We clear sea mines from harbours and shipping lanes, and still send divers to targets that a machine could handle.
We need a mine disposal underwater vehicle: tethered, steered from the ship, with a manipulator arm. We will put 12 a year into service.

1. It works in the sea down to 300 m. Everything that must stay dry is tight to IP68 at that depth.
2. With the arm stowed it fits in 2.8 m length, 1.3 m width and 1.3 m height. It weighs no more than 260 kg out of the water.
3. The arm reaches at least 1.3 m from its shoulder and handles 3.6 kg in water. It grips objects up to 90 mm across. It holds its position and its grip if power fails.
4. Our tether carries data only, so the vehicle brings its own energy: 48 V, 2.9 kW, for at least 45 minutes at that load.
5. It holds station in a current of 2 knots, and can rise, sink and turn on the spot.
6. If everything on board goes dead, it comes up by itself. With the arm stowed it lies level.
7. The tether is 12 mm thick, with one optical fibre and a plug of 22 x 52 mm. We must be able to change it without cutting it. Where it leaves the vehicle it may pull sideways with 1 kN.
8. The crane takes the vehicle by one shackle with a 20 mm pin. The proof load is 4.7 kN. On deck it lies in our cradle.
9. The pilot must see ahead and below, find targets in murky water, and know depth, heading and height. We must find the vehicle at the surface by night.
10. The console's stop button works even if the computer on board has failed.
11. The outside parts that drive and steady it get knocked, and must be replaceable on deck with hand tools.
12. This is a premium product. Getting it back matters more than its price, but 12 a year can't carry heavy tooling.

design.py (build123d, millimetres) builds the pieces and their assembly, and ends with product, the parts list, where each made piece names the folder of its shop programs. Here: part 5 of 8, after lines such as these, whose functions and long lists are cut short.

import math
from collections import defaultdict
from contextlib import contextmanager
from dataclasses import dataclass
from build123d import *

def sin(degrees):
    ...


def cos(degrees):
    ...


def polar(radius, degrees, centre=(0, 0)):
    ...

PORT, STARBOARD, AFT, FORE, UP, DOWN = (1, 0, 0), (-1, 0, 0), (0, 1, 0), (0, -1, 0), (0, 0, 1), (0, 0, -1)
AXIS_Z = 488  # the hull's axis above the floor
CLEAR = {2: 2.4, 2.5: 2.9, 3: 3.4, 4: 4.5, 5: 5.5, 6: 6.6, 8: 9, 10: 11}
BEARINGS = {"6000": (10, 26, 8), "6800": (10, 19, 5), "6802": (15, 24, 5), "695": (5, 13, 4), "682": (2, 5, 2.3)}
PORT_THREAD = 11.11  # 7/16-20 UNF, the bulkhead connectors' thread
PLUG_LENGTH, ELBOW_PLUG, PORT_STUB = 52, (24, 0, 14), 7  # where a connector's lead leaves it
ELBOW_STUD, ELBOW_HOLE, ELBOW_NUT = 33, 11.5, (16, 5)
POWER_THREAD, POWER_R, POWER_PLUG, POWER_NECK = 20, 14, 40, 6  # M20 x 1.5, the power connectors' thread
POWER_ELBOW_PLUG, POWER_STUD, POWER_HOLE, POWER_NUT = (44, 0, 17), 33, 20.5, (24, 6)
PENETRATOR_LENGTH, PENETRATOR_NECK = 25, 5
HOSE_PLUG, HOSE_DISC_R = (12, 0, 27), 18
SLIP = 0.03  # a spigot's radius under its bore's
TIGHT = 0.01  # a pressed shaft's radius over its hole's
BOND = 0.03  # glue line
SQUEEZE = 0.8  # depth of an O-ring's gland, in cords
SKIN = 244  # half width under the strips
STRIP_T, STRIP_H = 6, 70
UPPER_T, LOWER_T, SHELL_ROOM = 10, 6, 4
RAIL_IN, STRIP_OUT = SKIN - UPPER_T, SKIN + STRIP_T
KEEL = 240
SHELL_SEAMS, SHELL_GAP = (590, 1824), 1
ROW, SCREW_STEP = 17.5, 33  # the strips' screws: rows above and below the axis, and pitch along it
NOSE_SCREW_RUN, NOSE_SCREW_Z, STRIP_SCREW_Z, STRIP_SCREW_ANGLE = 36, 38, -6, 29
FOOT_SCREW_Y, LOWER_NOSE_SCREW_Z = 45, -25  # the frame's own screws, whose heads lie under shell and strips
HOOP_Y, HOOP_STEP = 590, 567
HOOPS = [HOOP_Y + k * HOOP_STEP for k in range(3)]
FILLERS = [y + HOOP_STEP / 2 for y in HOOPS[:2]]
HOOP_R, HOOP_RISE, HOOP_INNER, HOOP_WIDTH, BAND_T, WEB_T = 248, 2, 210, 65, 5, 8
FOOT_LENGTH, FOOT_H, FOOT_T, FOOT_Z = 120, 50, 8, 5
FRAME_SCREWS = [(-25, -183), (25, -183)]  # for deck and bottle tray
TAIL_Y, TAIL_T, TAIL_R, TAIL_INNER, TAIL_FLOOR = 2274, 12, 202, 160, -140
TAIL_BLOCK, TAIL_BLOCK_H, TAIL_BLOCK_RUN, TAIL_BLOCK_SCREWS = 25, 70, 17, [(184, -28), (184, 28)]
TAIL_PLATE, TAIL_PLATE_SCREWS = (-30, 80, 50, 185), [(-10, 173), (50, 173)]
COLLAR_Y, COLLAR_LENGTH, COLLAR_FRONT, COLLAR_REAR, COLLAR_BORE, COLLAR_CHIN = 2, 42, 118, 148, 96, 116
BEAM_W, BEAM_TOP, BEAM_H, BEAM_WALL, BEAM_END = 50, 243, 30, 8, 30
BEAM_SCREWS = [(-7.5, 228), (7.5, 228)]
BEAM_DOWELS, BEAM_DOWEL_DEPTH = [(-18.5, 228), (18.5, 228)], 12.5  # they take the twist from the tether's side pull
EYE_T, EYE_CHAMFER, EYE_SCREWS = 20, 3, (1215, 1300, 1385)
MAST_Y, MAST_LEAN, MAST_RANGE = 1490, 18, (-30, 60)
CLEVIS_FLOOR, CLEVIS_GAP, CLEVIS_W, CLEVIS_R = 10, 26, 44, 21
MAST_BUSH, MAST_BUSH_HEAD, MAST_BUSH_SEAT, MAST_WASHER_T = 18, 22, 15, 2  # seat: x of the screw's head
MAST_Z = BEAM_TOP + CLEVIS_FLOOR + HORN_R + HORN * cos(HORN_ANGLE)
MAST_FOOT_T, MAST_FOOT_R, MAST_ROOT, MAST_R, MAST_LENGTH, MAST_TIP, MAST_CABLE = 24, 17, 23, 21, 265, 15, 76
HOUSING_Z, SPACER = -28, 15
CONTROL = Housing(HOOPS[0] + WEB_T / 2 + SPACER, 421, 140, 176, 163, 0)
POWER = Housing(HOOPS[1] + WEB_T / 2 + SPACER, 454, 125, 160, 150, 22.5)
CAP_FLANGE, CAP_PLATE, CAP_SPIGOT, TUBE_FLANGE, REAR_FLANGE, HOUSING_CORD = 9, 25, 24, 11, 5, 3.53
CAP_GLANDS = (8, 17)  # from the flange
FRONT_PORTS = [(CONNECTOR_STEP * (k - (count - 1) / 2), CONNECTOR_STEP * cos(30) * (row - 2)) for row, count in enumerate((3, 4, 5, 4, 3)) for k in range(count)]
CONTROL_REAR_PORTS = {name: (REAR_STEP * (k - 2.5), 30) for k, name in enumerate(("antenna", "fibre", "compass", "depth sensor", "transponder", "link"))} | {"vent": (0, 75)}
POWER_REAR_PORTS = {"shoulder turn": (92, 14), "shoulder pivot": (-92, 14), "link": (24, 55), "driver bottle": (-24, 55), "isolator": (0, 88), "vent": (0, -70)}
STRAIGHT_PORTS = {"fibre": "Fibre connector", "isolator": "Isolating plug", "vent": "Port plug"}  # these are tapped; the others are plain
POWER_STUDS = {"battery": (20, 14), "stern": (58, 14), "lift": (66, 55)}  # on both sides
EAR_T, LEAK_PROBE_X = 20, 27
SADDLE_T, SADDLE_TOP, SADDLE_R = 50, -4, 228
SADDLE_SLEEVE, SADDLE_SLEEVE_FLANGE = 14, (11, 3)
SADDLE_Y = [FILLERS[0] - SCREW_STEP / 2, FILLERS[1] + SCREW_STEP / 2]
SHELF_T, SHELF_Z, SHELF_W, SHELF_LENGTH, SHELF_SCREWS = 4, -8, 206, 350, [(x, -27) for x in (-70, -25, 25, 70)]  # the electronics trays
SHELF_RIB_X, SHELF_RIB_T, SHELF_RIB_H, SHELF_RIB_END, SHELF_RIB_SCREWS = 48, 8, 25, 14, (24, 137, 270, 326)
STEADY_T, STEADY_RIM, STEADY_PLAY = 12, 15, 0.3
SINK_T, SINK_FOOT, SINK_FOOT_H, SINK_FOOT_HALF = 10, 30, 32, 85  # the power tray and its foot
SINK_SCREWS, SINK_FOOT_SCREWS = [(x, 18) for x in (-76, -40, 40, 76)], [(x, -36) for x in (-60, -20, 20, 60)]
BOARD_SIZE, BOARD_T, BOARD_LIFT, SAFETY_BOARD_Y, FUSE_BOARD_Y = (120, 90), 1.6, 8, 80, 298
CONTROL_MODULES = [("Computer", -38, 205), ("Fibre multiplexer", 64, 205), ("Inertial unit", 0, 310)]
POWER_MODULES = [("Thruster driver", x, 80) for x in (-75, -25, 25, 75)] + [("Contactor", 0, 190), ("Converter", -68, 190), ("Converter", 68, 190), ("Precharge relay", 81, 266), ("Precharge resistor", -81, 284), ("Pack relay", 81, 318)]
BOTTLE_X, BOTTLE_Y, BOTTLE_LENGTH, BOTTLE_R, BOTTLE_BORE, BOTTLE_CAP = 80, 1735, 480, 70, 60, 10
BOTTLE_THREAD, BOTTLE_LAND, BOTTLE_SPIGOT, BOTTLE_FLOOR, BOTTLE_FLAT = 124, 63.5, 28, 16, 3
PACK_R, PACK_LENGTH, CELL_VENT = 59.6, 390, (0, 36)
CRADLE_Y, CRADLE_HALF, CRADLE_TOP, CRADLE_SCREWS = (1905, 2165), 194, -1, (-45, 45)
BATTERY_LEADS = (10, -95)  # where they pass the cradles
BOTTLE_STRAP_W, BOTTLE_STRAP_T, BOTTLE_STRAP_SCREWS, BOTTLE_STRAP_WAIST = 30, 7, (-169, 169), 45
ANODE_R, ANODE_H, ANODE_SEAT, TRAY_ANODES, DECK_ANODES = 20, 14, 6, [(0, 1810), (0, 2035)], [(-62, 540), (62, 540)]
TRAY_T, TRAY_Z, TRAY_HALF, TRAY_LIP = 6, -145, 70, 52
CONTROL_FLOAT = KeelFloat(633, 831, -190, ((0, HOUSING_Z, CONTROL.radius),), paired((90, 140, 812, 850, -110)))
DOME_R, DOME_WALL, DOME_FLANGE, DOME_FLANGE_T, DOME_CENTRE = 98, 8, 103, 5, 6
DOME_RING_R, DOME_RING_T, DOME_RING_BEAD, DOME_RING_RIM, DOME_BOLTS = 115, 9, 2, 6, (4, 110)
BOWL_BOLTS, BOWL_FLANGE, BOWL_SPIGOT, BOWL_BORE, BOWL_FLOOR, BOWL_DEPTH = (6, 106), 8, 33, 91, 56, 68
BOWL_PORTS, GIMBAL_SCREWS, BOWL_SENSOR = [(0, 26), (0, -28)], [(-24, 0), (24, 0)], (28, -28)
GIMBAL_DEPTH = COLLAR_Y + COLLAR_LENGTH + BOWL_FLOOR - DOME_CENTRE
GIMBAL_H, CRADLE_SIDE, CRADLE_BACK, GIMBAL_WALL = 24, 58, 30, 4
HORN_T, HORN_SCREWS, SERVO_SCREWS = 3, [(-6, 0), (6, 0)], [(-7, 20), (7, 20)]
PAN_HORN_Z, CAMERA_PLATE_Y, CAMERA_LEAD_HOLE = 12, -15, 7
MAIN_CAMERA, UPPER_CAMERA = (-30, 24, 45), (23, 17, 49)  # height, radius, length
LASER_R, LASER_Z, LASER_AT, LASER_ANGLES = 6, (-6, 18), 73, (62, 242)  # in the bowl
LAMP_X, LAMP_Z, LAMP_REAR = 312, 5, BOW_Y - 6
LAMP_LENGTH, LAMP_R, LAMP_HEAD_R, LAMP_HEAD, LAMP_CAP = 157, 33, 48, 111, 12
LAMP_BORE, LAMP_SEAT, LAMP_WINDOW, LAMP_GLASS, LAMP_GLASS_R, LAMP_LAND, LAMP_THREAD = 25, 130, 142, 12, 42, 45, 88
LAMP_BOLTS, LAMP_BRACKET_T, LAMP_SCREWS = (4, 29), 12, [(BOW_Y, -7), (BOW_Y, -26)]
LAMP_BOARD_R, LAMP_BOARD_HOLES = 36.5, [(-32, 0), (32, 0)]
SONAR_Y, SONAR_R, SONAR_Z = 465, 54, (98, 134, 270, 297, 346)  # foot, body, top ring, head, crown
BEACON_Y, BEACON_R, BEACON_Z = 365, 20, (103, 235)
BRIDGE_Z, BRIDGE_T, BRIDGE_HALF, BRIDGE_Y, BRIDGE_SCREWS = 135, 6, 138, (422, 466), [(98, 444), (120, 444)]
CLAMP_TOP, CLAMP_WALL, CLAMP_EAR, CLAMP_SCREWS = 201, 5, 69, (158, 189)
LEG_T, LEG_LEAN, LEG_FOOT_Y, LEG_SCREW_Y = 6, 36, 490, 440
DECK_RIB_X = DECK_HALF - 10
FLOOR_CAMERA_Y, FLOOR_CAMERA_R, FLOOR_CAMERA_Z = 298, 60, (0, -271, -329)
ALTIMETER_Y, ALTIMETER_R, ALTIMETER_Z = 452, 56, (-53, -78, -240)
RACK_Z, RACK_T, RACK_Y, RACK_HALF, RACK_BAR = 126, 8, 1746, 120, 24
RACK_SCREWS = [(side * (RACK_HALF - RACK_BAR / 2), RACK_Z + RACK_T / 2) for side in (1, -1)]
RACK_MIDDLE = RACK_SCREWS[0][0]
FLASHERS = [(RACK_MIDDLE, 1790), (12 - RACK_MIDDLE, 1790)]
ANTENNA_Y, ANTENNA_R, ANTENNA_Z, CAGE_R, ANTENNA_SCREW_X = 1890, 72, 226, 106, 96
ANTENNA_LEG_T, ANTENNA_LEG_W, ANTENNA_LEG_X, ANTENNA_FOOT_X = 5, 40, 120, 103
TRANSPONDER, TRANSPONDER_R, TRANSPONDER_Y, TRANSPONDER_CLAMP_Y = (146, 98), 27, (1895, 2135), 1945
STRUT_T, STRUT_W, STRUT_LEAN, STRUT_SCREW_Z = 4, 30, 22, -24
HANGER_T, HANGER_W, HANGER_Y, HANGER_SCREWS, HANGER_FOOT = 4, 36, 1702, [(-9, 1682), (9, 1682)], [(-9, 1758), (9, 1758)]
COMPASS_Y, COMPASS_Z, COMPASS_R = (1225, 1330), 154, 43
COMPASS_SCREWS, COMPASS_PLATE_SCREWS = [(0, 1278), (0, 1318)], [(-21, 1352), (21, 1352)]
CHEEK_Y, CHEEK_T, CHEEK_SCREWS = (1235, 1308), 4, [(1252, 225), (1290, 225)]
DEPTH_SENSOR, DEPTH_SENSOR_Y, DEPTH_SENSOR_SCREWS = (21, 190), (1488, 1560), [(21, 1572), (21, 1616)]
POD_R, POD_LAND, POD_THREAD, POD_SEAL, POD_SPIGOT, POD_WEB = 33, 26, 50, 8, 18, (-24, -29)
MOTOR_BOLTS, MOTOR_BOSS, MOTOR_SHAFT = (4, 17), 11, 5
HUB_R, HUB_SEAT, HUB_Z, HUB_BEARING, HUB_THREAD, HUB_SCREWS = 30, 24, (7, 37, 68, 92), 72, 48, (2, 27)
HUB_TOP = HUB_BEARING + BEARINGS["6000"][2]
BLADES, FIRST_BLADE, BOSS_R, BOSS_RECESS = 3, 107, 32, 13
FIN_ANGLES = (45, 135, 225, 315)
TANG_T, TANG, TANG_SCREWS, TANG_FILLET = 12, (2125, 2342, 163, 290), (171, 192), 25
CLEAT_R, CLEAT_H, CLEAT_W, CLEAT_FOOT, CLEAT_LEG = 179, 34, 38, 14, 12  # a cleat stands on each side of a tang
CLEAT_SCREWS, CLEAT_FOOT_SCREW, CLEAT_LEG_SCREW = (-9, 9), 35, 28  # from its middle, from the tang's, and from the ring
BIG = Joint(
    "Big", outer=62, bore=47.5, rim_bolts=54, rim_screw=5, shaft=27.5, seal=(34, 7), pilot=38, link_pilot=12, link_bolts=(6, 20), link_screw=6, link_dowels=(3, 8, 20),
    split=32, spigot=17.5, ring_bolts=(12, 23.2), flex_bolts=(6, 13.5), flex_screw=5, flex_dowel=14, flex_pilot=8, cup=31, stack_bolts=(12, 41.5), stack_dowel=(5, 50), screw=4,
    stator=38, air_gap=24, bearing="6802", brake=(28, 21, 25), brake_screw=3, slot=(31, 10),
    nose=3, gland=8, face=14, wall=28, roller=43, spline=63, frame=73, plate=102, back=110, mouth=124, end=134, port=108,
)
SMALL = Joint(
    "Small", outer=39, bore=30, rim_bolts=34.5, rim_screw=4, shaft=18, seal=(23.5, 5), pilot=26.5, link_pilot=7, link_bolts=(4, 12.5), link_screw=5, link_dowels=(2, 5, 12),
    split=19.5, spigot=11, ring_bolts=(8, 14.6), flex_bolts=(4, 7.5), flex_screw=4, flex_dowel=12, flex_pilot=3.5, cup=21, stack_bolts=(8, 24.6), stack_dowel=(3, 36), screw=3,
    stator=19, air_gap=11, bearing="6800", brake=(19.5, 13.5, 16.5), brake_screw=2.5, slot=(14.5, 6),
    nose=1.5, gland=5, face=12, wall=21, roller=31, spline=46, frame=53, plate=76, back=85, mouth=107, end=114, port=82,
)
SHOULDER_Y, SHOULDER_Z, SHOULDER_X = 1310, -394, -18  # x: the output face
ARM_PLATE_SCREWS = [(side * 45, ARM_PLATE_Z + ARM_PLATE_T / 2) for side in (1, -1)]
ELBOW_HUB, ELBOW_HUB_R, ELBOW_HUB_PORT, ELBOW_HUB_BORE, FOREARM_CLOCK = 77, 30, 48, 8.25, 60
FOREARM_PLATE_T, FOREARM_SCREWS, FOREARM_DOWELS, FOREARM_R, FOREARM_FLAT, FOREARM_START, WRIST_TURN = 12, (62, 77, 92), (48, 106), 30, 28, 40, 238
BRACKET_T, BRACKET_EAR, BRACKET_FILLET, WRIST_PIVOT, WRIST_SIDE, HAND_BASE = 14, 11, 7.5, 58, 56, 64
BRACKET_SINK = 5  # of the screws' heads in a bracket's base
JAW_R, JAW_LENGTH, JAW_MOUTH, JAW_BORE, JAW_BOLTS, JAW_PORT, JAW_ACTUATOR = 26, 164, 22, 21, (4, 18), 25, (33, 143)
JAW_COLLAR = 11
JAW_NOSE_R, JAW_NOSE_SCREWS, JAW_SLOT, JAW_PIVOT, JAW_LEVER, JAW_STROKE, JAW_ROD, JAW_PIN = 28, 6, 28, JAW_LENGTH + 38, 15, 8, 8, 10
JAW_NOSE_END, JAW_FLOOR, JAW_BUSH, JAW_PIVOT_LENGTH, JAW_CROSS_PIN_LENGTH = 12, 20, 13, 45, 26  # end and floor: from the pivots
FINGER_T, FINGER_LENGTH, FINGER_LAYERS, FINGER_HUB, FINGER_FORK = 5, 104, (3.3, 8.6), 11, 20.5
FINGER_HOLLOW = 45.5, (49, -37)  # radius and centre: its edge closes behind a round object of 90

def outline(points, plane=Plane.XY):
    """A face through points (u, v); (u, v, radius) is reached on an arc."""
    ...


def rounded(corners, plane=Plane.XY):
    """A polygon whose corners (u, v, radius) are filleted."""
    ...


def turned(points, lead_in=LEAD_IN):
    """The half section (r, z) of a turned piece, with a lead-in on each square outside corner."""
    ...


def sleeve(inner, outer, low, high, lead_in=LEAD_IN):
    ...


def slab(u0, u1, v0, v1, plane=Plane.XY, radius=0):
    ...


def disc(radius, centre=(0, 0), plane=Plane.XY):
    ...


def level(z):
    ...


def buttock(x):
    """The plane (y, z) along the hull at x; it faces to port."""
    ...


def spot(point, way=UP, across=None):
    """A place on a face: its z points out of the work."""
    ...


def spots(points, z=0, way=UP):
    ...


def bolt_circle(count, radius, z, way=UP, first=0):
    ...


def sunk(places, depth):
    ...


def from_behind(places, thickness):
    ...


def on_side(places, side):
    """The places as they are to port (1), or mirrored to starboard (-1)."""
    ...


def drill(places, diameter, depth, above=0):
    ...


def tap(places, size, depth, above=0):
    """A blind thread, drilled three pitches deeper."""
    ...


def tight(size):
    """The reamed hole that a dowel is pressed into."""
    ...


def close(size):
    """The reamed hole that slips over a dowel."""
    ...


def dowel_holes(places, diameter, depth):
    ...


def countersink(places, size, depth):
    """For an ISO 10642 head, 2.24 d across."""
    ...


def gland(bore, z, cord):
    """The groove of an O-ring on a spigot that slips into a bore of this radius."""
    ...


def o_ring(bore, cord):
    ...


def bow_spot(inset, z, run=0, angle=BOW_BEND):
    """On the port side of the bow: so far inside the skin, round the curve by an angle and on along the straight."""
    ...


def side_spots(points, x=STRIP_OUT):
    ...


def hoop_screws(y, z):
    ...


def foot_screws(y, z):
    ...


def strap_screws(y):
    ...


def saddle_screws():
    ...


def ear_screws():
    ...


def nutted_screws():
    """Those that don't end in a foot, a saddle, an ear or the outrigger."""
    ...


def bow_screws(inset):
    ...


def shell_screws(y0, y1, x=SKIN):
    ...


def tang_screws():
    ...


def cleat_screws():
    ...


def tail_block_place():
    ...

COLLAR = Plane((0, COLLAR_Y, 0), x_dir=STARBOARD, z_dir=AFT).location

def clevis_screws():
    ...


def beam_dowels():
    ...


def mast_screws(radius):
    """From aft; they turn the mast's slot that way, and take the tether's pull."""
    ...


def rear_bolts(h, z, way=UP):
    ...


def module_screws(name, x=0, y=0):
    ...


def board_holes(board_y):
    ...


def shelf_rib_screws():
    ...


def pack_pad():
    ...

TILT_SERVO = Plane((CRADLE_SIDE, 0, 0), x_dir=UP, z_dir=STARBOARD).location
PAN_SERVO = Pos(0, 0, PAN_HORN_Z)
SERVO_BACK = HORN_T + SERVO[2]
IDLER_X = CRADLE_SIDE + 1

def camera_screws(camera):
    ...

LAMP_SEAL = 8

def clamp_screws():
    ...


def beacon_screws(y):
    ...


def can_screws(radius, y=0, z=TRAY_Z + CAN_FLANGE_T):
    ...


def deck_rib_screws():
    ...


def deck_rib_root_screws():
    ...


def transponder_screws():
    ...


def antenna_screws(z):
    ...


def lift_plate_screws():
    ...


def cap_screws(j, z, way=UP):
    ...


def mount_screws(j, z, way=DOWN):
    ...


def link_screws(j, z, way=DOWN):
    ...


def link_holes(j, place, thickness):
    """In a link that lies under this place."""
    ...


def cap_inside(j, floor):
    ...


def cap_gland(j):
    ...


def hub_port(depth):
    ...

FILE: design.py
def make_hub_potting():
    """Resin fills the hub's bore round the splices, up to the hose's fitting."""
    with BuildPart() as resin:
        revolve(sleeve(0, ELBOW_HUB_BORE - BOND, -ELBOW_HUB - 3, -4, 0), Axis.Z)
        extrude(disc(PORT_THREAD / 2 - BOND, plane=Plane(hub_port(2 + PORT_STUB))), 2 + PORT_STUB - ELBOW_HUB_R)
    return resin.part


def make_forearm_plate():
    with BuildPart() as plate:
        with BuildSketch(level(-FOREARM_PLATE_T)):
            add(disc(ELBOW_HUB_R + 2))
            add(slab(0, FOREARM_DOWELS[-1] + 8, -20, 20, radius=4))
        extrude(amount=FOREARM_PLATE_T)
        link_holes(BIG, Rot(0, 0, FOREARM_CLOCK), FOREARM_PLATE_T)
        drill(spots([(x, 0) for x in FOREARM_SCREWS]), CLEAR[6], FOREARM_PLATE_T)
        drill(spots([(x, 0) for x in FOREARM_DOWELS]), close(6), FOREARM_PLATE_T)
    return plate.part


def on_forearm_flat(places):
    return [spot((-FOREARM_FLAT, 0, WRIST_TURN - y), STARBOARD) for y in places]


def make_forearm():
    """A tube whose flange is the cap of the wrist's first joint; drawn in that joint's frame, x to starboard."""
    j, end = SMALL, WRIST_TURN - FOREARM_START
    with BuildPart() as tube:
        revolve(turned(cap_inside(j, j.mouth) + [(j.outer, j.mouth), (j.outer, j.end), (FOREARM_R, j.end), (FOREARM_R, end), (21, end), (21, j.end), (0, j.end)]), Axis.Z)
        cap_gland(j)
        extrude(slab(-FOREARM_R - 1, -FOREARM_FLAT, -20, 20, level(j.end + 6)), end, mode=Mode.SUBTRACT)
        drill(cap_screws(j, j.end), CLEAR[4], j.end - j.mouth)
        drill(on_forearm_flat(FOREARM_SCREWS), 6, 9)
        drill(on_forearm_flat(FOREARM_DOWELS), tight(6), 9)
    return tube.part


def round_end(centre, radius, plane, way):
    """Cuts the square end of a strip to a half circle."""
    u = centre + way * (radius + 1)
    for k in (1, -1):
        extrude(outline([(centre, k * radius), (centre + way * radius, 0, -k * way * radius), (u, 0), (u, k * (radius + 1)), (centre, k * (radius + 1))], plane), BRACKET_T, both=True, mode=Mode.SUBTRACT)


WRIST_OUTPUT = Plane((0, 0, 0), x_dir=STARBOARD, z_dir=FORE).location
WRIST_PIVOT_OUTPUT = Plane((-WRIST_SIDE, 0, 0), x_dir=AFT, z_dir=PORT).location


def wrist_bracket_section():
    face, toe, t, end = SMALL.face - WRIST_SIDE, SMALL.shaft + 4, BRACKET_T, WRIST_PIVOT + SMALL.outer
    return rounded([(toe, 0), (toe, t), (face, t, BRACKET_FILLET), (face, end), (face - BRACKET_EAR, end), (face - BRACKET_EAR, 0, 6)])


def make_wrist_bracket():
    """Milled from solid, from the first wrist joint's output face on along y. Its ear lies between the second joint's face and the hand bracket."""
    j, seat = SMALL, Pos(0, WRIST_PIVOT, 0) * WRIST_PIVOT_OUTPUT
    face, t = j.face - WRIST_SIDE, BRACKET_T
    with BuildPart() as bracket:
        extrude(wrist_bracket_section(), j.outer, both=True)
        round_end(WRIST_PIVOT, j.outer, buttock(face), 1)
        link_holes(j, WRIST_OUTPUT, t)
        drill([WRIST_OUTPUT * p for p in link_screws(j, -t)], 9.5, BRACKET_SINK)
        drill([seat * Pos(0, 0, j.face)], 2 * j.pilot + 0.4, BRACKET_EAR)
        countersink([seat * p for p in mount_screws(j, j.face - BRACKET_EAR)], 4, BRACKET_EAR)
    return bracket.part


JAW = Plane((0, HAND_BASE, 0), x_dir=STARBOARD, z_dir=AFT).location


def jaw_dowels(way):
    return bolt_circle(2, JAW_BOLTS[1], 0, way)


def jaw_nose_screws(radius):
    """Outside the seal. They clock the fingers, and carry the wrist's torque and the actuator's push."""
    return [spot((*polar(radius, angle), JAW_LENGTH - JAW_COLLAR / 2), (*polar(1, angle), 0)) for angle in range(30, 360, 360 // JAW_NOSE_SCREWS)]


def hand_bracket_section():
    r, t, inner = JAW_R, BRACKET_T, -WRIST_SIDE
    return rounded([(inner, -r), (inner, HAND_BASE - t, BRACKET_FILLET), (r, HAND_BASE - t), (r, HAND_BASE), (inner - t, HAND_BASE, 12), (inner - t, -r)])


def make_hand_bracket():
    """Milled from solid. The elbow's peak puts 68 MPa in its legs, and springs the tool point 3 mm."""
    r, t, inner = JAW_R, BRACKET_T, -WRIST_SIDE
    with BuildPart() as bracket:
        extrude(hand_bracket_section(), r, both=True)
        round_end(0, r, buttock(inner - t / 2), -1)
        link_holes(SMALL, WRIST_PIVOT_OUTPUT, t)
        drill([JAW * p for p in jaw_dowels(UP)], close(5), t)
        drill([JAW * p for p in bolt_circle(*JAW_BOLTS, 0, UP, 45)], CLEAR[5], t)
    return bracket.part


def make_jaw_housing():
    """z runs out along the hand; the fingers open along y."""
    collar, seat = JAW_LENGTH - JAW_COLLAR, JAW_ACTUATOR[0]
    with BuildPart() as housing:
        revolve(turned([(0, 0), (JAW_R, 0), (JAW_R, JAW_LENGTH), (JAW_MOUTH, JAW_LENGTH), (JAW_MOUTH, collar), (JAW_BORE, collar - 2), (JAW_BORE, seat), (JAW_BORE - 3, seat), (JAW_BORE - 3, JAW_PORT - 7), (0, JAW_PORT - 7)]), Axis.Z)
        tap(bolt_circle(*JAW_BOLTS, 0, DOWN, 45), 5, 12.3)
        dowel_holes(jaw_dowels(DOWN), tight(5), 6)
        countersink(jaw_nose_screws(JAW_R - 0.3), 4, 5)
        drill([spot((-JAW_R, 0, JAW_PORT), STARBOARD)], 19, 2, 1)
        drill([spot((2 - JAW_R, 0, JAW_PORT), STARBOARD)], PORT_THREAD, 10)
    return housing.part


JAW_CROSS_PIN = JAW_PIVOT - JAW_STROKE / 2
JAW_SEAL_Z, JAW_GLAND_Z, JAW_ROD_END = JAW_LENGTH + 3, JAW_ACTUATOR[1] + 4, JAW_ACTUATOR[1] - 3 * JAW_STROKE


def make_jaw_actuator():
    """Its lead screw locks itself, so the jaw keeps its grip without power."""
    rear, front = JAW_ACTUATOR
    with BuildPart() as case:
        revolve(turned([(0, rear), (JAW_BORE - BOND, rear), (JAW_BORE - BOND, front), (JAW_ROD + 0.05, front), (JAW_ROD + 0.05, JAW_ROD_END), (0, JAW_ROD_END)]), Axis.Z)
    return case.part


def make_jaw_rod():
    with BuildPart() as rod:
        revolve(sleeve(0, JAW_ROD, JAW_ROD_END + 0.1, JAW_CROSS_PIN + JAW_PIN), Axis.Z)
        for side in (1, -1):
            extrude(slab(side * 3, side * 9, -9, 9, level(JAW_CROSS_PIN - 15)), 26, mode=Mode.SUBTRACT)
        drill([spot((3, 0, JAW_CROSS_PIN), PORT)], tight(JAW_PIN), 6)
    return rod.part


def make_jaw_nose():
    start, collar, end = JAW_ACTUATOR[1], JAW_LENGTH - JAW_COLLAR + 0.5, JAW_PIVOT + JAW_NOSE_END
    spigot = [(JAW_BORE - SLIP, start), (JAW_BORE - SLIP, collar), (JAW_MOUTH - SLIP, collar), (JAW_MOUTH - SLIP, JAW_LENGTH)]
    with BuildPart() as nose:
        revolve(turned([(JAW_ROD + 0.1, start)] + spigot + [(JAW_NOSE_R, JAW_LENGTH), (JAW_NOSE_R, end), (9.5, end), (9.5, JAW_LENGTH + 9), (JAW_ROD + 0.1, JAW_LENGTH + 9)]), Axis.Z)
        gland(JAW_BORE, JAW_GLAND_Z, 2)
        tap(jaw_nose_screws(JAW_MOUTH), 4, 7.5)
        revolve(sleeve(JAW_ROD, JAW_ROD + SQUEEZE * 2, JAW_SEAL_Z - 1.36, JAW_SEAL_Z + 1.36, 0), Axis.Z, mode=Mode.SUBTRACT)
        extrude(slab(-JAW_SLOT / 2, JAW_SLOT / 2, -30, 30, level(JAW_PIVOT - JAW_FLOOR)), JAW_FLOOR + JAW_NOSE_END, mode=Mode.SUBTRACT)
        drill([spot((30, side * JAW_LEVER, JAW_PIVOT), PORT) for side in (1, -1)], JAW_BUSH, 60)
        drill([spot((30, 0, JAW_CROSS_PIN), PORT)], CLEAR[JAW_PIN], 60)
    return nose.part


def make_pivot_bush():
    """Keeps a finger's steel pivot off the aluminium; it bears 11 MPa at the jaw's peak."""
    with BuildPart() as bush:
        revolve(sleeve(JAW_PIN / 2 + 0.07, JAW_BUSH / 2 + 0.03, 0, (JAW_PIVOT_LENGTH - JAW_SLOT) / 2, 0.3), Axis.Z)
    return bush.part


def make_finger():
    """Drawn shut, about its pivot: x along the hand, and the rod at -y. The fork takes the rod's pin. At 3500 N, pin and pivots bend with 100 MPa, and a finger at its hollow with 110."""
    fork = math.degrees(math.atan2(-JAW_LEVER, -JAW_STROKE / 2))
    mid, tip = -JAW_LEVER, FINGER_LENGTH
    with BuildPart() as finger:
        with BuildSketch(level(-FINGER_T / 2)):
            add(disc(FINGER_HUB))
            add(Rot(0, 0, fork) * rounded([(0, -FINGER_HUB), (FINGER_FORK, -FINGER_HUB, 3), (FINGER_FORK, FINGER_HUB, 3), (0, FINGER_HUB)]))
            add(rounded([(0, -8), (16, -6, 10), (45, 6, 20), (72, mid + 9, 10), (80, mid), (tip, mid), (tip, mid + 5, 2), (86, 8, 30), (45, 23, 40), (0, 9)]))
            add(disc(*FINGER_HOLLOW), mode=Mode.SUBTRACT)
            add(Rot(0, 0, fork) * slab(9.5, 30, -JAW_PIN / 2 - 0.1, JAW_PIN / 2 + 0.1, radius=JAW_PIN / 2), mode=Mode.SUBTRACT)
        extrude(amount=FINGER_T)
        drill([Pos(0, 0, FINGER_T / 2)], JAW_PIN - 2 * TIGHT, FINGER_T)
    return finger.part


# ---------------------------------------------------------------- where each copy lies, what it moves with, and in which order it is fitted

places, bodies, sockets = defaultdict(list), defaultdict(list), {}
joins, order, joints, loops, drives, couples, cables = [], [], [], [], [], [], []
open_groups = [order]
HERE = Location()
PLUGS = {  # where the lead leaves, and how far under the seat the inner end lies
    "Connector": ((0, 0, PLUG_LENGTH), PORT_STUB), "Fibre connector": ((0, 0, PLUG_LENGTH), PORT_STUB), "Isolating plug": (None, PORT_STUB), "Elbow connector": (ELBOW_PLUG, ELBOW_STUD), "Swivel plug": (ELBOW_PLUG, PORT_STUB),
    "Power connector": ((0, 0, POWER_PLUG), -3), "Power elbow": (POWER_ELBOW_PLUG, POWER_STUD), "Penetrator": ((0, 0, PENETRATOR_LENGTH), -1), "Hose fitting": (HOSE_PLUG, PORT_STUB),
}


def numbers(vector):
    return [round(v, 5) for v in vector]


@dataclass(frozen=True)
class Bench:
    """A frame to build in, and the body that what is fitted there belongs to."""

    frame: Location
    body: str = "hull"

    def at(self, place=HERE, body=None):
        return Bench(self.frame * place, body or self.body)

    def on(self, body):
        return Bench(self.frame, body)

    def point(self, *point):
        return numbers((self.frame * Pos(*point)).position)

    def way(self, way):
        return numbers((self.frame * Pos(*way)).position - self.frame.position)

    def copy(self, piece, place=HERE):
        places[piece].append(self.frame * place)
        bodies[self.body].append(f"{piece}-{len(places[piece])}")
        return bodies[self.body][-1]

    def step(self, copies, way, travel, then=()):
        """then: further moves on the way out, where one straight move isn't enough."""
        path = {"path": [self.way(move) for move in (Vector(way) * travel, *then)]} if then else {"from": self.way(way), "travel": travel}
        open_groups[-1].append({"put": copies} | (path if open_groups[-1] else {}))

    def put(self, piece, place=HERE, way=UP, travel=200, **joined):
        """joined: the kind of join, and the copy that it is made to."""
        name = self.copy(piece, place)
        self.step([name], way, travel)
        joins.extend([name, other, how] for how, other in joined.items())
        return name

    def unit(self, parts, place=HERE, way=UP, travel=200):
        """The parts of a bought unit, each (piece, body), go in together."""
        names = [self.on(body or self.body).copy(piece, place) for piece, body in parts]
        self.step(names, way, travel)
        return names

    def fit(self, piece, spots_, travel=60, then=()):
        """Copies that each go in along their own z."""
        by_way = defaultdict(list)
        for place in spots_:
            by_way[tuple(numbers(Plane(place).z_dir))].append(self.copy(piece, place))
        for way, names in by_way.items():
            self.step(names, way, travel, then)
        return [name for names in by_way.values() for name in names]

    def screws(self, size, length, spots_, kind="Cap screw", then=()):
        return self.fit(f"{kind} M{size:g}x{length}", spots_, length + 2, then)

    def round_about(self, piece, travel, spots_):
        """Screws round a tube come in from the side, one by one."""
        for place in spots_:
            self.fit(piece, [place], travel, [(place.position.X, place.position.Y, 0)])

    def connect(self, name, place, piece="Connector", travel=60):
        """Fits a connector, and keeps its place for the leads."""
        sockets[name] = self.at(place), piece
        return self.fit(piece, [place], travel)

    def elbow(self, name, place, wall):
        """A right-angle connector through a flat wall, and its nut."""
        self.connect(name, place, "Elbow connector")
        self.fit("Elbow nut", from_behind([place], wall), ELBOW_STUD - wall + 8)

    def swivel(self, name, place, travel=60):
        """A socket in a tapped port, and the right-angle plug on it."""
        self.fit("Bulkhead socket", [place], travel)
        self.connect(name, place, "Swivel plug", travel)

    def dowels(self, size, length, spots_, into, depth):
        """Each is pressed so deep into a copy."""
        joins.extend([name, into, "press"] for name in self.fit(f"Dowel {size:g}x{length}", sunk(spots_, depth), 120))

    def pour(self, piece, into):
        name = self.copy(piece)
        open_groups[-1].append({"put": [name], "in_place": "poured"})
        joins.append([name, into, "glue"])

    def flush(self, size, length, spots_):
        return self.screws(size, length, spots_, "Countersunk screw")

    def nuts(self, size, spots_, then=()):
        return self.fit(f"Lock nut M{size}", spots_, 14, then)

    def seal(self, bore, cord, z, way=UP, travel=40):
        return self.put(o_ring(bore, cord), Pos(0, 0, z), way, travel)

    def bearing(self, number, z, inner, outer, way=UP):
        return self.unit([(f"Bearing {number} inner ring", inner), (f"Bearing {number} outer ring", outer)], Pos(0, 0, z), way, 80)

    @contextmanager
    def group(self, name, way=UP, travel=400):
        """What is built aside, and then fitted as one."""
        open_groups.append([])
        yield
        steps = open_groups.pop()
        open_groups[-1].append({"group": name, "steps": steps})
        self.step([f"@{name}"], way, travel)

    def hinge(self, name, moves, axis=UP, **more):
        joints.append({"name": name, "type": "hinge", "on": self.body, "moves": moves, "at": self.point(0, 0, 0), "axis": self.way(axis)} | more)


def drive(joint, by, rated, peak, speed, **more):
    drives.append({"joint": joint, "by": by, "rated": rated, "peak": peak, "speed": speed} | more)


HULL = Bench(Pos(0, 0, AXIS_Z))
SIDES = {1: "port", -1: "starboard"}


def across(y, x=0, z=0):
    """A frame whose z runs aft and whose y runs up."""
    return Plane((x, y, z), x_dir=STARBOARD, z_dir=AFT).location


def facing_forward(y, x=0, z=0):
    return Plane((x, y, z), x_dir=PORT, z_dir=FORE).location


def facing_port(x, y, z):
    return Plane((x, y, z), x_dir=AFT, z_dir=PORT).location


def outside(side, x, y):
    """For a flat piece on the hull's side: its x runs along the hull and its y up."""
    return Plane((side * x, y, 0), x_dir=(0, side, 0), z_dir=(side, 0, 0)).location


def both(spots_):
    return spots_ + on_side(spots_, -1)


def weld_hoop(y, web, band, rise, up):
    with HULL.group(f"{web.lower()} at {y}", UP, 320):
        centre = HULL.at(facing_forward(y, 0, rise))
        plate = centre.put(web)
        centre.put(band, Rot(0, 0, 90 - 90 * up), (0, up, 0), weld=plate)
        for side in SIDES:
            inside = outside(side, RAIL_IN - FOOT_T, y)
            foot = HULL.put("Hoop foot", inside * Rot(0, 0, 90 - 90 * up), (side, 0, 0), 40, weld=plate)
            for place in (Pos(0, 0, -FOOT_T), Rot(0, 180, 0)) if up < 0 else ():
                HULL.put("Frame ear", inside * place, UP, 120, weld=foot)


def build_nose_camera():
    collar, centre = HULL.at(COLLAR), HULL.at(Pos(0, DOME_CENTRE, 0))
    bowl, tilt, pan = collar.at(Pos(0, 0, COLLAR_LENGTH)), centre.on("camera tilt"), centre.on("camera pan")
    with HULL.group("nose camera"):
        collar.put("Nose collar")
        with HULL.group("camera head", AFT, 220):
            shell = bowl.put("Camera bowl")
            bowl.put("Leak sensor", spot((*BOWL_SENSOR, BOWL_FLOOR), DOWN, PORT), DOWN, 100, glue=shell)
            for angle in LASER_ANGLES:
                bowl.put("Scaling laser", Rot(0, 0, angle), DOWN, 60, glue=shell)
            bowl.seal(COLLAR_BORE, 2.5, -6, DOWN, 60)
            for name, place in zip(("cameras", "gimbal"), spots(BOWL_PORTS, BOWL_DEPTH)):
                bowl.connect(name, place)
            with HULL.group("gimbal in its frame", FORE):
                frame = centre.put("Gimbal frame")
                with HULL.group("gimbal", FORE):
                    tilt.put("Tilt cradle")
                    tilt_servo = centre.unit([("Servo", None), ("Servo horn", "camera tilt")], TILT_SERVO, PORT, 40)
                    tilt.screws(2, 6, [TILT_SERVO * p for p in spots(HORN_SCREWS, GIMBAL_WALL)])
                    pan_servo = tilt.unit([("Servo", None), ("Servo horn", "camera pan")], PAN_SERVO, UP, 60)
                    tilt.screws(2, 8, [PAN_SERVO * p for p in spots(SERVO_SCREWS, -SERVO_BACK - GIMBAL_WALL, DOWN)])
                    with HULL.group("cameras", UP, 100):
                        pan.put("Camera bracket")
                        face = CAMERA_PLATE_Y - GIMBAL_WALL
                        pan.unit([("Main camera", None), ("Main camera lens", None)], facing_forward(face, 0, MAIN_CAMERA[0]), FORE, 30)
                        pan.put("Upper camera", facing_forward(face, 0, UPPER_CAMERA[0]), FORE, 30)
                        pan.screws(3, 10, [spot((x, CAMERA_PLATE_Y, z), AFT) for camera in (MAIN_CAMERA, UPPER_CAMERA) for x, z in camera_screws(camera)])
                    pan.screws(2, 6, spots(HORN_SCREWS, PAN_HORN_Z + GIMBAL_WALL))
                centre.screws(2, 8, [TILT_SERVO * p for p in spots(SERVO_SCREWS, -SERVO_BACK - GIMBAL_WALL, DOWN)])
                idler = centre.at(spot((-IDLER_X - 1, 0, 0), STARBOARD))
                joins.append([idler.bearing("695", 0, "camera tilt", "hull")[1], frame, "glue"])
                idler.on("camera tilt").screws(5, 25, [Pos(0, 0, BEARINGS["695"][2])])
                tilt.nuts(5, [spot((10 - CRADLE_SIDE, 0, 0), PORT)])
            centre.screws(4, 12, [spot((x, GIMBAL_DEPTH - 6, z), FORE) for x, z in GIMBAL_SCREWS])
        bowl.screws(5, 16, bolt_circle(*BOWL_BOLTS, BOWL_FLANGE, UP, 30))
        front = HULL.at(facing_forward(COLLAR_Y))
        front.put(f"O-ring {2 * (DOME_FLANGE - 3)}x2.5", Pos(0, 0, 1), UP, 120)
        front.put("Camera dome")
        front.put("Dome ring")
        front.flush(4, 16, bolt_circle(*DOME_BOLTS, DOME_RING_T, UP, 45))
    centre.hinge("camera tilt", "camera tilt", PORT, range=[-60, 60])
    tilt.hinge("camera pan", "camera pan", range=[-60, 60])
    drive("camera tilt", tilt_servo, 0.5, 0.9, 30)
    drive("camera pan", pan_servo, 0.5, 0.9, 30)


def build_frame():
    """The frame is held by screws of its own, so it stands without shell and strips."""
    face = SKIN - SHELL_ROOM
    HULL.put("Lower rail port")
    for y in HOOPS:
        weld_hoop(y, "Frame web", "Frame band", 0, -1)
        HULL.flush(6, 16, side_spots(foot_screws(y, -ROW), face))
    HULL.put("Lower rail starboard", way=STARBOARD)
    HULL.flush(6, 16, on_side(side_spots([p for y in HOOPS for p in foot_screws(y, -ROW)], face), -1))
    build_nose_camera()
    HULL.flush(6, 16, both([bow_spot(SHELL_ROOM, LOWER_NOSE_SCREW_Z, NOSE_SCREW_RUN)]))
    for side, name in SIDES.items():
        with HULL.group(f"{name} upper rail", (side, 0, 0), 200):
            HULL.put(f"Stern rail {name}", way=AFT, travel=30, weld=HULL.put(f"Upper rail {name}"))
    HULL.flush(8, 20, both([bow_spot(0, NOSE_SCREW_Z, NOSE_SCREW_RUN)]))
    for side in SIDES:
        block = HULL.at(Rot(0, 90 - 90 * side, 0) * tail_block_place())
        block.put("Tail block", way=DOWN, travel=40)
        block.screws(6, 30, spots([(0, ROW), (0, -ROW)], 1 - TAIL_BLOCK, DOWN))
    with HULL.group("bow deck", FORE, 30):
        HULL.put("Bow deck", Pos(0, 0, TRAY_Z))
        for side in SIDES:
            HULL.put("Deck rib", Pos(side * DECK_RIB_X, 0, 0), DOWN, 60)
        HULL.screws(6, 16, spots(deck_rib_screws(), TRAY_Z))
    HULL.screws(6, 14, [spot((x, HOOP_Y + WEB_T / 2, z), AFT) for x, z in FRAME_SCREWS])
    HULL.screws(6, 20, [spot((x, HOOP_Y + WEB_T / 2, z), AFT) for x, z in deck_rib_root_screws()])
    fit_anodes(DECK_ANODES)


def fit_anodes(points):
    HULL.fit("Anode", spots(points, TRAY_Z))
    HULL.screws(6, 12, spots(points, TRAY_Z + ANODE_SEAT))

def build_tail():
    ring = HULL.at(facing_forward(TAIL_Y + TAIL_T))
    with HULL.group("tail", AFT, 200):
        ring.put("Tail ring")
        for angle in FIN_ANGLES:
            HULL.put("Fin tang", Rot(0, 90 - angle, 0), (cos(angle), 0, sin(angle)), 150)
        ring.screws(6, 22, spots(tang_screws(), TAIL_T))
        ring.put("Tail plate", Pos(0, 0, -STRIP_T), DOWN, 30)
        ring.screws(6, 16, spots(TAIL_PLATE_SCREWS, -STRIP_T, DOWN))
    ring.screws(6, 25, spots([(side * x, z) for x, z in TAIL_BLOCK_SCREWS for side in SIDES], 0, DOWN))
    ring.screws(6, 18, spots(FRAME_SCREWS, 0, DOWN))
    ring.flush(5, 25, spots(RACK_SCREWS, 0, DOWN))
    for angle in FIN_ANGLES:
        cleats = [HULL.at(Rot(0, 90 - angle, 0) * Pos(0, TAIL_Y + TAIL_T, CLEAT_R) * Rot(0, turn, 0)) for turn in (0, 180)]
        for cleat in cleats:
            cleat.put("Tang cleat", way=AFT, travel=60)
        for cleat in cleats:
            cleat.screws(8, 35, [spot((TANG_T / 2 + CLEAT_LEG, CLEAT_LEG_SCREW, CLEAT_SCREWS[0]), PORT)])
    ring.screws(8, 25, spots(cleat_screws(), -CLEAT_FOOT, DOWN))


SHELF = Plane((0, 0, CAP_PLATE), x_dir=STARBOARD, z_dir=AFT).location  # on a cap's inner face


def load_tray(shelf, tray, thickness, modules, turn, board, board_y, stiffen=None):
    with shelf.group(tray.lower(), AFT, 60):
        shelf.put(tray)
        if stiffen:
            stiffen(shelf)
        for name, x, y in modules:
            shelf.put(name, Pos(x, y, SHELF_Z) * Rot(0, 0, turn), UP, 80)
        shelf.screws(4, thickness + 6, spots([p for module_ in modules for p in module_screws(*module_)], SHELF_Z - thickness, DOWN))
        shelf.fit("Board pillar", spots(board_holes(board_y), SHELF_Z), 20)
        shelf.put(board, Pos(0, board_y, SHELF_Z + BOARD_LIFT), UP, 80)
        shelf.screws(3, 6, spots(board_holes(board_y), SHELF_Z + BOARD_LIFT + BOARD_T))


def fit_tray_ribs(shelf):
    for side in SIDES:
        shelf.put("Tray rib", Pos(side * SHELF_RIB_X, 0, 0), DOWN, 40)
    shelf.screws(4, 12, spots(shelf_rib_screws(), SHELF_Z))


def leak_probe_z(h):
    return 22 - h.bore


def fit_rear_ports(cap, housing, ports):
    """Each right-angle connector faces down, or up if it stands high on the cap."""
    for name, (x, y) in ports.items():
        place = spot((x, y, 0), DOWN, AFT if y > 50 else FORE)
        if name in STRAIGHT_PORTS:
            cap.connect((housing, name), place, STRAIGHT_PORTS[name])
        else:
            cap.elbow((housing, name), place, CAP_PLATE)


def fit_leak_probe(cap, h, plate):
    cap.put("Leak probe", Pos(LEAK_PROBE_X, leak_probe_z(h), CAP_PLATE), UP, 20, glue=plate)


def load_connector_cap(cap, plate):
    for k, place in enumerate(spots(FRONT_PORTS, 0, DOWN)):
        cap.connect(("Front", k), place)
    fit_leak_probe(cap, CONTROL, plate)
    load_tray(cap.at(SHELF), "Control tray", SHELF_T, CONTROL_MODULES, 0, "Safety board", SAFETY_BOARD_Y, fit_tray_ribs)
    cap.fit("Cap screw M5x12", spots(SHELF_SCREWS, CAP_PLATE + SHELF_T), 20, [(0, -130, 0)])
    steady = cap.at(Pos(0, 0, CAP_PLATE + SHELF_LENGTH))
    with cap.group("tray steady", UP, 40):
        steady.put("Tray steady")
        steady.seal(CONTROL.bore, HOUSING_CORD, STEADY_T / 2)
    steady.fit("Tapping screw 4.8x16", spots(SHELF_SCREWS, -SHELF_T, DOWN), 18, [(0, -60, 0)])


def load_control_rear_cap(cap, plate):
    fit_rear_ports(cap, "Control", CONTROL_REAR_PORTS)


def load_power_rear_cap(cap, plate):
    shelf = cap.at(SHELF)
    fit_rear_ports(cap, "Power", POWER_REAR_PORTS)
    for side, name in SIDES.items():
        for use, (x, y) in POWER_STUDS.items():
            cap.connect(("Power", f"{name} {use}"), spot((side * x, y, 0), DOWN, (side, 0, 0) if use == "lift" else FORE), "Power elbow")
            cap.fit("Connector nut", [Pos(side * x, y, CAP_PLATE)], 20)
    fit_leak_probe(cap, POWER, plate)
    shelf.put("Tray foot", way=AFT, travel=60)
    cap.screws(6, 40, spots(SINK_FOOT_SCREWS, CAP_PLATE + SINK_FOOT))
    load_tray(shelf, "Power tray", SINK_T, POWER_MODULES, 180, "Fuse board", FUSE_BOARD_Y)
    shelf.screws(6, 20, spots(SINK_SCREWS, SHELF_Z))


def close_end(cap, h, flange, piece, load=None):
    with cap.group(piece.lower(), DOWN, h.length):
        plate = cap.put(piece)
        for z in CAP_GLANDS:
            cap.seal(h.bore + 0.5, HOUSING_CORD, flange + z)
        if load:
            load(cap, plate)


def housing_ends(h):
    return HULL.at(across(h.y, 0, HOUSING_Z)), HULL.at(facing_forward(h.y + h.length, 0, HOUSING_Z))


def arm_plate_rear_screws(lift):
    return [spot((x, SADDLE_Y[1] + SADDLE_T / 2 + lift, z), AFT) for x, z in ARM_PLATE_SCREWS]


def build_housing(h, name, saddle_y, front_cap, rear_cap_):
    front, rear = housing_ends(h)
    seat = HULL.put(f"{name} saddle", facing_forward(saddle_y), DOWN)
    if h is POWER:
        joins.extend([tube, seat, "press"] for tube in HULL.fit("Saddle sleeve", arm_plate_rear_screws(0)))
    HULL.flush(6, 20, both(side_spots([(saddle_y, -ROW)], SKIN - SHELL_ROOM)))
    with HULL.group(f"{name.lower()} housing"):
        front.put(f"{name} tube")
        close_end(front, h, CAP_FLANGE, *front_cap)
        front.screws(6, 20, spots([p for p in h.bolts() if p not in h.hangers()], 0, DOWN))
        close_end(rear, h, REAR_FLANGE, *rear_cap_)
        rear.screws(4, 16, [p for p in rear_bolts(h, 0, DOWN) if abs(p.position.Y) > 1])
        for side in SIDES:
            rear.put(f"{name} ear", Pos(0, -HOUSING_Z, -EAR_T / 2) * Rot(0, 90 - 90 * side, 0), DOWN, 30)
        rear.screws(4, 35, rear_bolts(h, -EAR_T, DOWN)[::3])
    for x, z in h.hangers():
        front.put("Housing spacer", Pos(x, z, -SPACER), (math.copysign(sin(15), x), cos(15), 0), 300)
    front.screws(6, 45, spots(h.hangers(), -SPACER - WEB_T, DOWN))


def build_housings():
    build_housing(CONTROL, "Control", SADDLE_Y[0], ("Connector cap", load_connector_cap), ("Control rear cap", load_control_rear_cap))
    build_turret()
    build_housing(POWER, "Power", SADDLE_Y[1], ("Power front cap",), ("Power rear cap", load_power_rear_cap))
    HULL.screws(8, 70, arm_plate_rear_screws(SADDLE_SLEEVE_FLANGE[1]))


def build_bottle(side):
    """The pack's lead is plugged on through the open tube, the pack follows it in, and the plain cap goes on last: no wire is twisted."""
    front, rear = HULL.at(across(BOTTLE_Y, side * BOTTLE_X)), HULL.at(facing_forward(BOTTLE_Y + BOTTLE_LENGTH, side * BOTTLE_X))
    inside, name = BOTTLE_CAP + BOTTLE_SPIGOT, f"{SIDES[side]} battery"

    def screw_in(end, cap):
        with end.group(f"{SIDES[side]} {cap.lower()}", DOWN, 60):
            end.put(cap)
            for z in (5, 11.5):
                end.seal(BOTTLE_LAND, 2.5, BOTTLE_CAP + z)

    with HULL.group(name, UP, 120):
        front.put("Battery bottle", Pos(0, 0, BOTTLE_CAP))
        screw_in(rear, "Bottle connector cap")
        rear.fit("Cell vent", spots([CELL_VENT], 0, DOWN))
        rear.connect(name, spot((0, 0, 0), DOWN, (side * (BATTERY_LEADS[0] - BOTTLE_X), BATTERY_LEADS[1], 0)), "Power elbow")
        rear.fit("Connector nut", [Pos(0, 0, BOTTLE_FLOOR)], BOTTLE_LENGTH)
        rear.put("Pack pad", Pos(0, 0, inside), UP, BOTTLE_LENGTH)
        front.put("Battery pack", Pos(0, 0, inside + pack_pad()), DOWN, BOTTLE_LENGTH)
        front.put("Pack pad", Pos(0, 0, inside), DOWN, 60)
        screw_in(front, "Bottle cap")


def build_aft_rack():
    top = RACK_Z + RACK_T
    with HULL.group("aft rack", UP, 500):
        HULL.put("Bottle tray", Pos(0, HOOPS[2] + WEB_T / 2, TRAY_Z))
        fit_anodes(TRAY_ANODES)
        for y in CRADLE_Y:
            HULL.put("Bottle cradle", facing_forward(y))
        HULL.screws(8, 25, spots([(x, y) for x in CRADLE_SCREWS for y in CRADLE_Y], TRAY_Z - TRAY_T, DOWN))
        for side in SIDES:
            build_bottle(side)
        for y in CRADLE_Y:
            strap = HULL.put("Bottle strap", facing_forward(y))
            joins.extend([strap, f"Battery bottle-{k}", "clamp"] for k in (1, 2))
        HULL.screws(6, 30, spots([(x, y) for x in BOTTLE_STRAP_SCREWS for y in CRADLE_Y], CRADLE_TOP + 14))
        HULL.screws(6, 60, spots([(0, y) for y in CRADLE_Y], BOTTLE_STRAP_WAIST))
        with HULL.group("rack"):
            rack = HULL.put("Aft rack")
            for centre, parts in zip(FLASHERS, (("Strobe", "Strobe lens"), ("Radio beacon", "Radio beacon cover"))):
                HULL.unit([(part, None) for part in parts], Pos(*centre, top), UP, 40)
            for side in SIDES:
                HULL.put("Antenna leg", Pos(0, ANTENNA_Y, 0) * Rot(0, 0, 90 - 90 * side))
            HULL.screws(5, 14, spots([(side * ANTENNA_FOOT_X, ANTENNA_Y) for side in SIDES], RACK_Z, DOWN))
            antenna = HULL.at(Pos(0, ANTENNA_Y, ANTENNA_Z))
            antenna.put("Antenna dome")
            antenna.swivel("antenna", spot((0, 0, -70), DOWN, FORE), 12)
            antenna.put("Antenna cage", Pos(0, 0, 10))
            antenna.screws(5, 20, antenna_screws(15))
            holder = HULL.at(Pos(TRANSPONDER[0], TRANSPONDER_CLAMP_Y, TRANSPONDER[1]))
            clamp = holder.put("Transponder clamp", way=DOWN, travel=60)
            HULL.fit("Tapping screw 4.8x22", spots(transponder_screws(), top), 24)
            can = HULL.at(across(TRANSPONDER_Y[0], *TRANSPONDER))
            can.put("Transponder", travel=120, clamp=clamp)
            can.swivel("transponder", spot((0, 0, 0), DOWN, (-0.6, -0.8, 0)))
            holder.screws(5, 25, [Pos(TRANSPONDER_R + 13, 0, 7)])
            holder.nuts(5, [spot((TRANSPONDER_R + 13, 0, -7), DOWN)])
            HULL.put("Rack float", way=DOWN, travel=120, glue=rack)
        for side in SIDES:
            strut = HULL.at(Pos(0, CRADLE_Y[1], 0) * Rot(0, 0, 90 - 90 * side))
            strut.put("Rack strut", way=(1, 0, 1), travel=60)
            strut.screws(6, 16, [spot((CRADLE_HALF + STRUT_T, 0, STRUT_SCREW_Z), PORT)])
            strut.screws(6, 12, [Pos(RACK_MIDDLE, 0, top + STRUT_T)])
    HULL.screws(6, 14, [spot((x, HOOPS[2] - WEB_T / 2, z), FORE) for x, z in FRAME_SCREWS])


def build_mast():
    pin = HULL.at(Pos(0, MAST_Y, MAST_Z))
    mast = pin.at(Rot(-MAST_LEAN, 0, 0), "mast")
    pin.put("Mast clevis")
    HULL.screws(8, 16, spots(clevis_screws(), BEAM_TOP - BEAM_WALL, DOWN))
    with HULL.group("mast", UP, 80):
        foot = mast.put("Mast foot")
        mast.put("Mast")
        mast.flush(6, 16, mast_screws(MAST_R - 0.5))
        mast.put("Bend restrictor", Pos(0, 0, MAST_LENGTH), UP, 40)
    for side in SIDES:
        pin.put("Friction washer", spot((side * MAST_FOOT_T / 2, 0, 0), (side, 0, 0)), FORE, 60)
    pin.put("Mast bush", spot((0, 0, 0), PORT), PORT, 50)
    pin.screws(8, 50, [spot((MAST_BUSH_SEAT, 0, 0), PORT)])
    pin.fit("Mast washer", [spot((-CLEVIS_W / 2, 0, 0), STARBOARD)], 20)
    pin.nuts(8, [spot((-CLEVIS_W / 2 - MAST_WASHER_T, 0, 0), STARBOARD)])
    pin.hinge("mast", "mast", STARBOARD, range=list(MAST_RANGE), holds_by=["Friction washer-1", foot])


def build_hoops():
    under = BEAM_TOP - BEAM_H
    weld_hoop(HOOPS[0], "Hoop web", "Hoop band", HOOP_RISE, 1)
    with HULL.group("lifting gear"):
        HULL.dowels(8, 20, beam_dowels(), HULL.put("Lifting beam"), BEAM_DOWEL_DEPTH)
        HULL.put("Lifting eye")
        HULL.screws(10, 20, spots([(0, y) for y in EYE_SCREWS], BEAM_TOP - BEAM_WALL, DOWN))
        build_mast()
        with HULL.group("compass", DOWN, 60):
            HULL.put("Compass plate", Pos(0, 0, under - STRIP_T))
            compass = HULL.at(across(COMPASS_Y[0], 0, COMPASS_Z))
            compass.put("Compass", way=FORE)
            HULL.screws(5, 16, spots(COMPASS_SCREWS, under))
        HULL.screws(5, 12, spots(COMPASS_PLATE_SCREWS, under - STRIP_T, DOWN))
        compass.swivel("compass", spot((0, 0, COMPASS_Y[1] - COMPASS_Y[0]), UP, PORT))
        HULL.put("Compass cheek", way=PORT, travel=30)
        HULL.screws(6, 12, side_spots(CHEEK_SCREWS, BEAM_W / 2 + CHEEK_T))
        sensor = HULL.at(across(DEPTH_SENSOR_Y[0], *DEPTH_SENSOR))
        with HULL.group("depth sensor", DOWN, 200):
            sensor.put("Depth sensor")
            sensor.swivel("depth sensor", spot((0, 0, 0), DOWN, (0.6, -0.8, 0)))
        HULL.screws(5, 14, spots(DEPTH_SENSOR_SCREWS, under - 7, DOWN))
        HULL.put("Rack hanger", way=DOWN, travel=40)
        HULL.screws(5, 10, spots(HANGER_SCREWS, under - HANGER_T, DOWN))
        for y, way in zip(HOOPS[1:], (FORE, AFT)):
            weld_hoop(y, "Hoop web", "Hoop band", HOOP_RISE, 1)
            open_groups[-1][-1].update({"from": list(way), "travel": 100})
        HULL.put("Beam block", facing_forward(HOOPS[1] - WEB_T / 2), FORE, 60)
        HULL.screws(8, 30, [spot((x, HOOPS[1] - 1.5 * WEB_T, z), FORE) for x, z in BEAM_SCREWS])
        HULL.screws(8, 25, [spot((x, HOOPS[2] + WEB_T / 2, z), AFT) for x, z in BEAM_SCREWS])
    HULL.flush(6, 20, both(side_spots([p for y in HOOPS for p in foot_screws(y, ROW)], SKIN)))
    HULL.screws(5, 12, spots(HANGER_FOOT, RACK_Z + RACK_T + HANGER_T), then=[(0, 10, 0), (0, 0, 200)])


def build_skin():
    """The aft middle shell goes on last: its neighbours' floats reach over its ends."""
    behind_saddle = Pos(0, SADDLE_Y[0] + SADDLE_T / 2 + 1 - CONTROL_FLOAT.start, 0)
    for piece, start, end, floats in (
        ("Bow shell", 0, SHELL_SEAMS[0], [("Bow float", HERE)]),
        ("Fore middle shell", SHELL_SEAMS[0], SHOULDER_Y, [("Control float", HERE), ("Control float", behind_saddle), ("Turret float port", HERE), ("Turret float starboard", HERE)]),
        ("Stern shell", SHELL_SEAMS[1], TAIL_Y, [("Stern float", HERE)]),
        ("Aft middle shell", SHOULDER_Y, SHELL_SEAMS[1], [("Power float", HERE)]),
    ):
        with HULL.group(piece.lower(), DOWN, 320):
            shell = HULL.put(piece)
            bushes = HULL.fit("Shell bush", shell_screws(start, end, SKIN - SHELL_ROOM) + both(bow_screws(SHELL_ROOM) * (start == 0)), 10)
            joins.extend([bush, shell, "glue"] for bush in bushes)
            for block, place in floats:
                HULL.put(block, place, UP, KEEL, glue=shell)
    for side, name in SIDES.items():
        out = (side, 0, 0)
        for y in HOOPS:
            HULL.put("Hoop strap", outside(side, SKIN, y), out, 30)
        for y in FILLERS:
            HULL.put("Filler strip", outside(side, SKIN, y), out, 30)
        HULL.put(f"Bow strip {name}", way=out, travel=60)
        HULL.put(f"Stern strip {name}", way=out, travel=60)
    end_hoops = [p for y in HOOPS[::2] for z in (ROW, -ROW) for p in hoop_screws(y, z)]
    nutted = [p for p in nutted_screws() if p not in lift_plate_screws()]
    HULL.flush(8, 25, both(side_spots(nutted) + bow_screws(-STRIP_T)))
    HULL.nuts(8, both(from_behind(side_spots(nutted, RAIL_IN) + bow_screws(UPPER_T)[1:], 0)))
    HULL.flush(8, 30, both(side_spots(ear_screws()[1:])))
    HULL.flush(8, 35, both(side_spots(end_hoops + saddle_screws())))


def build_lamp(side):
    lamp = HULL.at(facing_forward(LAMP_REAR, side * LAMP_X, LAMP_Z))
    name = f"{SIDES[side]} lamp"
    bracket = Pos(0, 0, -LAMP_BRACKET_T) if side > 0 else Rot(0, 180, 0)
    screws = bolt_circle(*LAMP_BOLTS, 0, DOWN, 45)
    with HULL.group(name, (side, 0, 0), 60):
        lamp.put("Lamp body")
        lamp.seal(LAMP_LAND, 2, LAMP_HEAD + LAMP_SEAL / 2)
        lamp.put("Lamp board", Pos(0, 0, LAMP_SEAT))
        lamp.screws(3, 8, spots(LAMP_BOARD_HOLES, LAMP_SEAT + BOARD_T))
        with lamp.group(f"{name} bezel", UP, 60):
            lamp.put("Lamp bezel")
            lamp.put(f"O-ring {2 * LAMP_GLASS_R - 0.8:g}x2", Pos(0, 0, LAMP_WINDOW + 3.35), DOWN, 60)
            lamp.put("Lamp window", Pos(0, 0, LAMP_WINDOW), DOWN, 60)
            lamp.put("Lamp reflector", way=DOWN, travel=60)
        with lamp.group(f"{name} cap", DOWN, 30):
            lamp.put("Lamp cap")
            lamp.seal(LAMP_BORE, 2, LAMP_CAP + 4.5)
            lamp.elbow(name, spot((0, 0, 0), DOWN, (-side, 0, 0)), LAMP_CAP + 9)
        lamp.screws(4, 20, [p for p in screws if p.position.Y > 0])
        lamp.put("Lamp bracket", bracket, DOWN, 40)
        lamp.screws(4, 30, sunk([p for p in screws if p.position.Y < 0], -LAMP_BRACKET_T))
    HULL.screws(6, 30, [spot((side * RAIL_IN, y, z), (-side, 0, 0)) for y, z in LAMP_SCREWS])


def build_bow():
    for side in SIDES:
        build_lamp(side)
    camera, altimeter = HULL.at(Pos(0, FLOOR_CAMERA_Y, 0)), HULL.at(Pos(0, ALTIMETER_Y, 0))
    camera.unit([("Floor camera", None), ("Floor camera dome", None)], travel=400)
    camera.screws(5, 12, can_screws(FLOOR_CAMERA_R))
    camera.connect("floor camera", Pos(0, 0, FLOOR_CAMERA_Z[0]))
    altimeter.put("Altimeter", travel=400)
    altimeter.screws(5, 12, can_screws(ALTIMETER_R))
    altimeter.swivel("altimeter", spot((0, ALTIMETER_R - 1.5, ALTIMETER_Z[1] - 25), AFT, UP), 12)
    for side, name in SIDES.items():
        HULL.put(f"Bridge leg {name}", way=(-side, 0, 0), travel=40)
    HULL.flush(8, 35, both(side_spots(strap_screws(HOOP_Y)[:1])))
    under_the_leg = [(0, -110, 0), (0, 0, 200)]
    HULL.nuts(8, both(from_behind(side_spots(strap_screws(HOOP_Y)[:1], RAIL_IN), LEG_T)), under_the_leg)
    HULL.screws(6, 12, both(from_behind(side_spots([(LEG_SCREW_Y, -ROW)], RAIL_IN), LEG_T)), then=under_the_leg)
    sonar, beacon = HULL.at(Pos(0, SONAR_Y, 0)), HULL.at(Pos(0, BEACON_Y, 0))
    with HULL.group("sonar bridge"):
        bridge = sonar.put("Sonar bridge")
        can, _ = sonar.unit([("Sonar body", None), ("Sonar boot", None)], way=AFT)
        joins.append([bridge, can, "clamp"])
        sonar.put("Sonar clamp", Rot(0, 0, 180), AFT)
        sonar.fit("Tapping screw 4.8x19", clamp_screws(), 21)
        sonar.connect("sonar", spot((0, 0, SONAR_Z[0]), DOWN))
        small, _ = beacon.unit([("Beacon", None), ("Beacon window", None)], way=FORE)
        beacon.put("Beacon strap", way=FORE, clamp=small)
        beacon.fit("Tapping screw 4.8x19", beacon_screws(-1 - CLAMP_WALL), 21)
        beacon.connect("beacon", spot((0, 0, BEACON_Z[0]), DOWN))
    HULL.screws(6, 12, both(spots(BRIDGE_SCREWS, BRIDGE_Z + BRIDGE_T)))


def build_pod_core(pod, name, motor):
    """Motor, inner magnets and can, into a pod's mouth. The propeller follows the motor's shaft through the can's wall."""
    turning = f"{name} propeller"
    case, shaft = pod.unit([(motor, None), (f"{motor} shaft", turning)], way=DOWN)
    pod.screws(4, 12, bolt_circle(*MOTOR_BOLTS, POD_WEB[0], UP, 45))
    inner = pod.on(turning).put("Inner magnet rotor", press=shaft)
    with pod.group(f"{name} can", UP, 100):
        pod.put("Sealing can")
        pod.seal(POD_LAND, 2, -POD_SEAL / 2, DOWN)
    pod.hinge(turning, turning)
    return [case, shaft], inner


def build_propeller(pod, name, piece, inner):
    hub = pod.on(f"{name} propeller")
    with pod.group(f"{name} hub", UP, 100):
        shell = hub.put("Propeller hub")
        joins.append([inner, hub.put("Outer magnet rotor", way=DOWN, glue=shell), "magnet"])
        hub.put("Hub bush", way=DOWN, press=shell)
        joins.append([hub.bearing("6000", HUB_BEARING, "hull", hub.body)[1], shell, "press"])
        hub.put(piece, way=DOWN)
        hub.screws(3, 30, bolt_circle(*HUB_SCREWS, BOSS_RECESS, DOWN))
    pod.put("Hub washer", Pos(0, 0, HUB_TOP), UP, 30)
    pod.screws(5, 8, [Pos(0, 0, HUB_TOP + 1.2)])
    hub.put("Hub cap", travel=40)
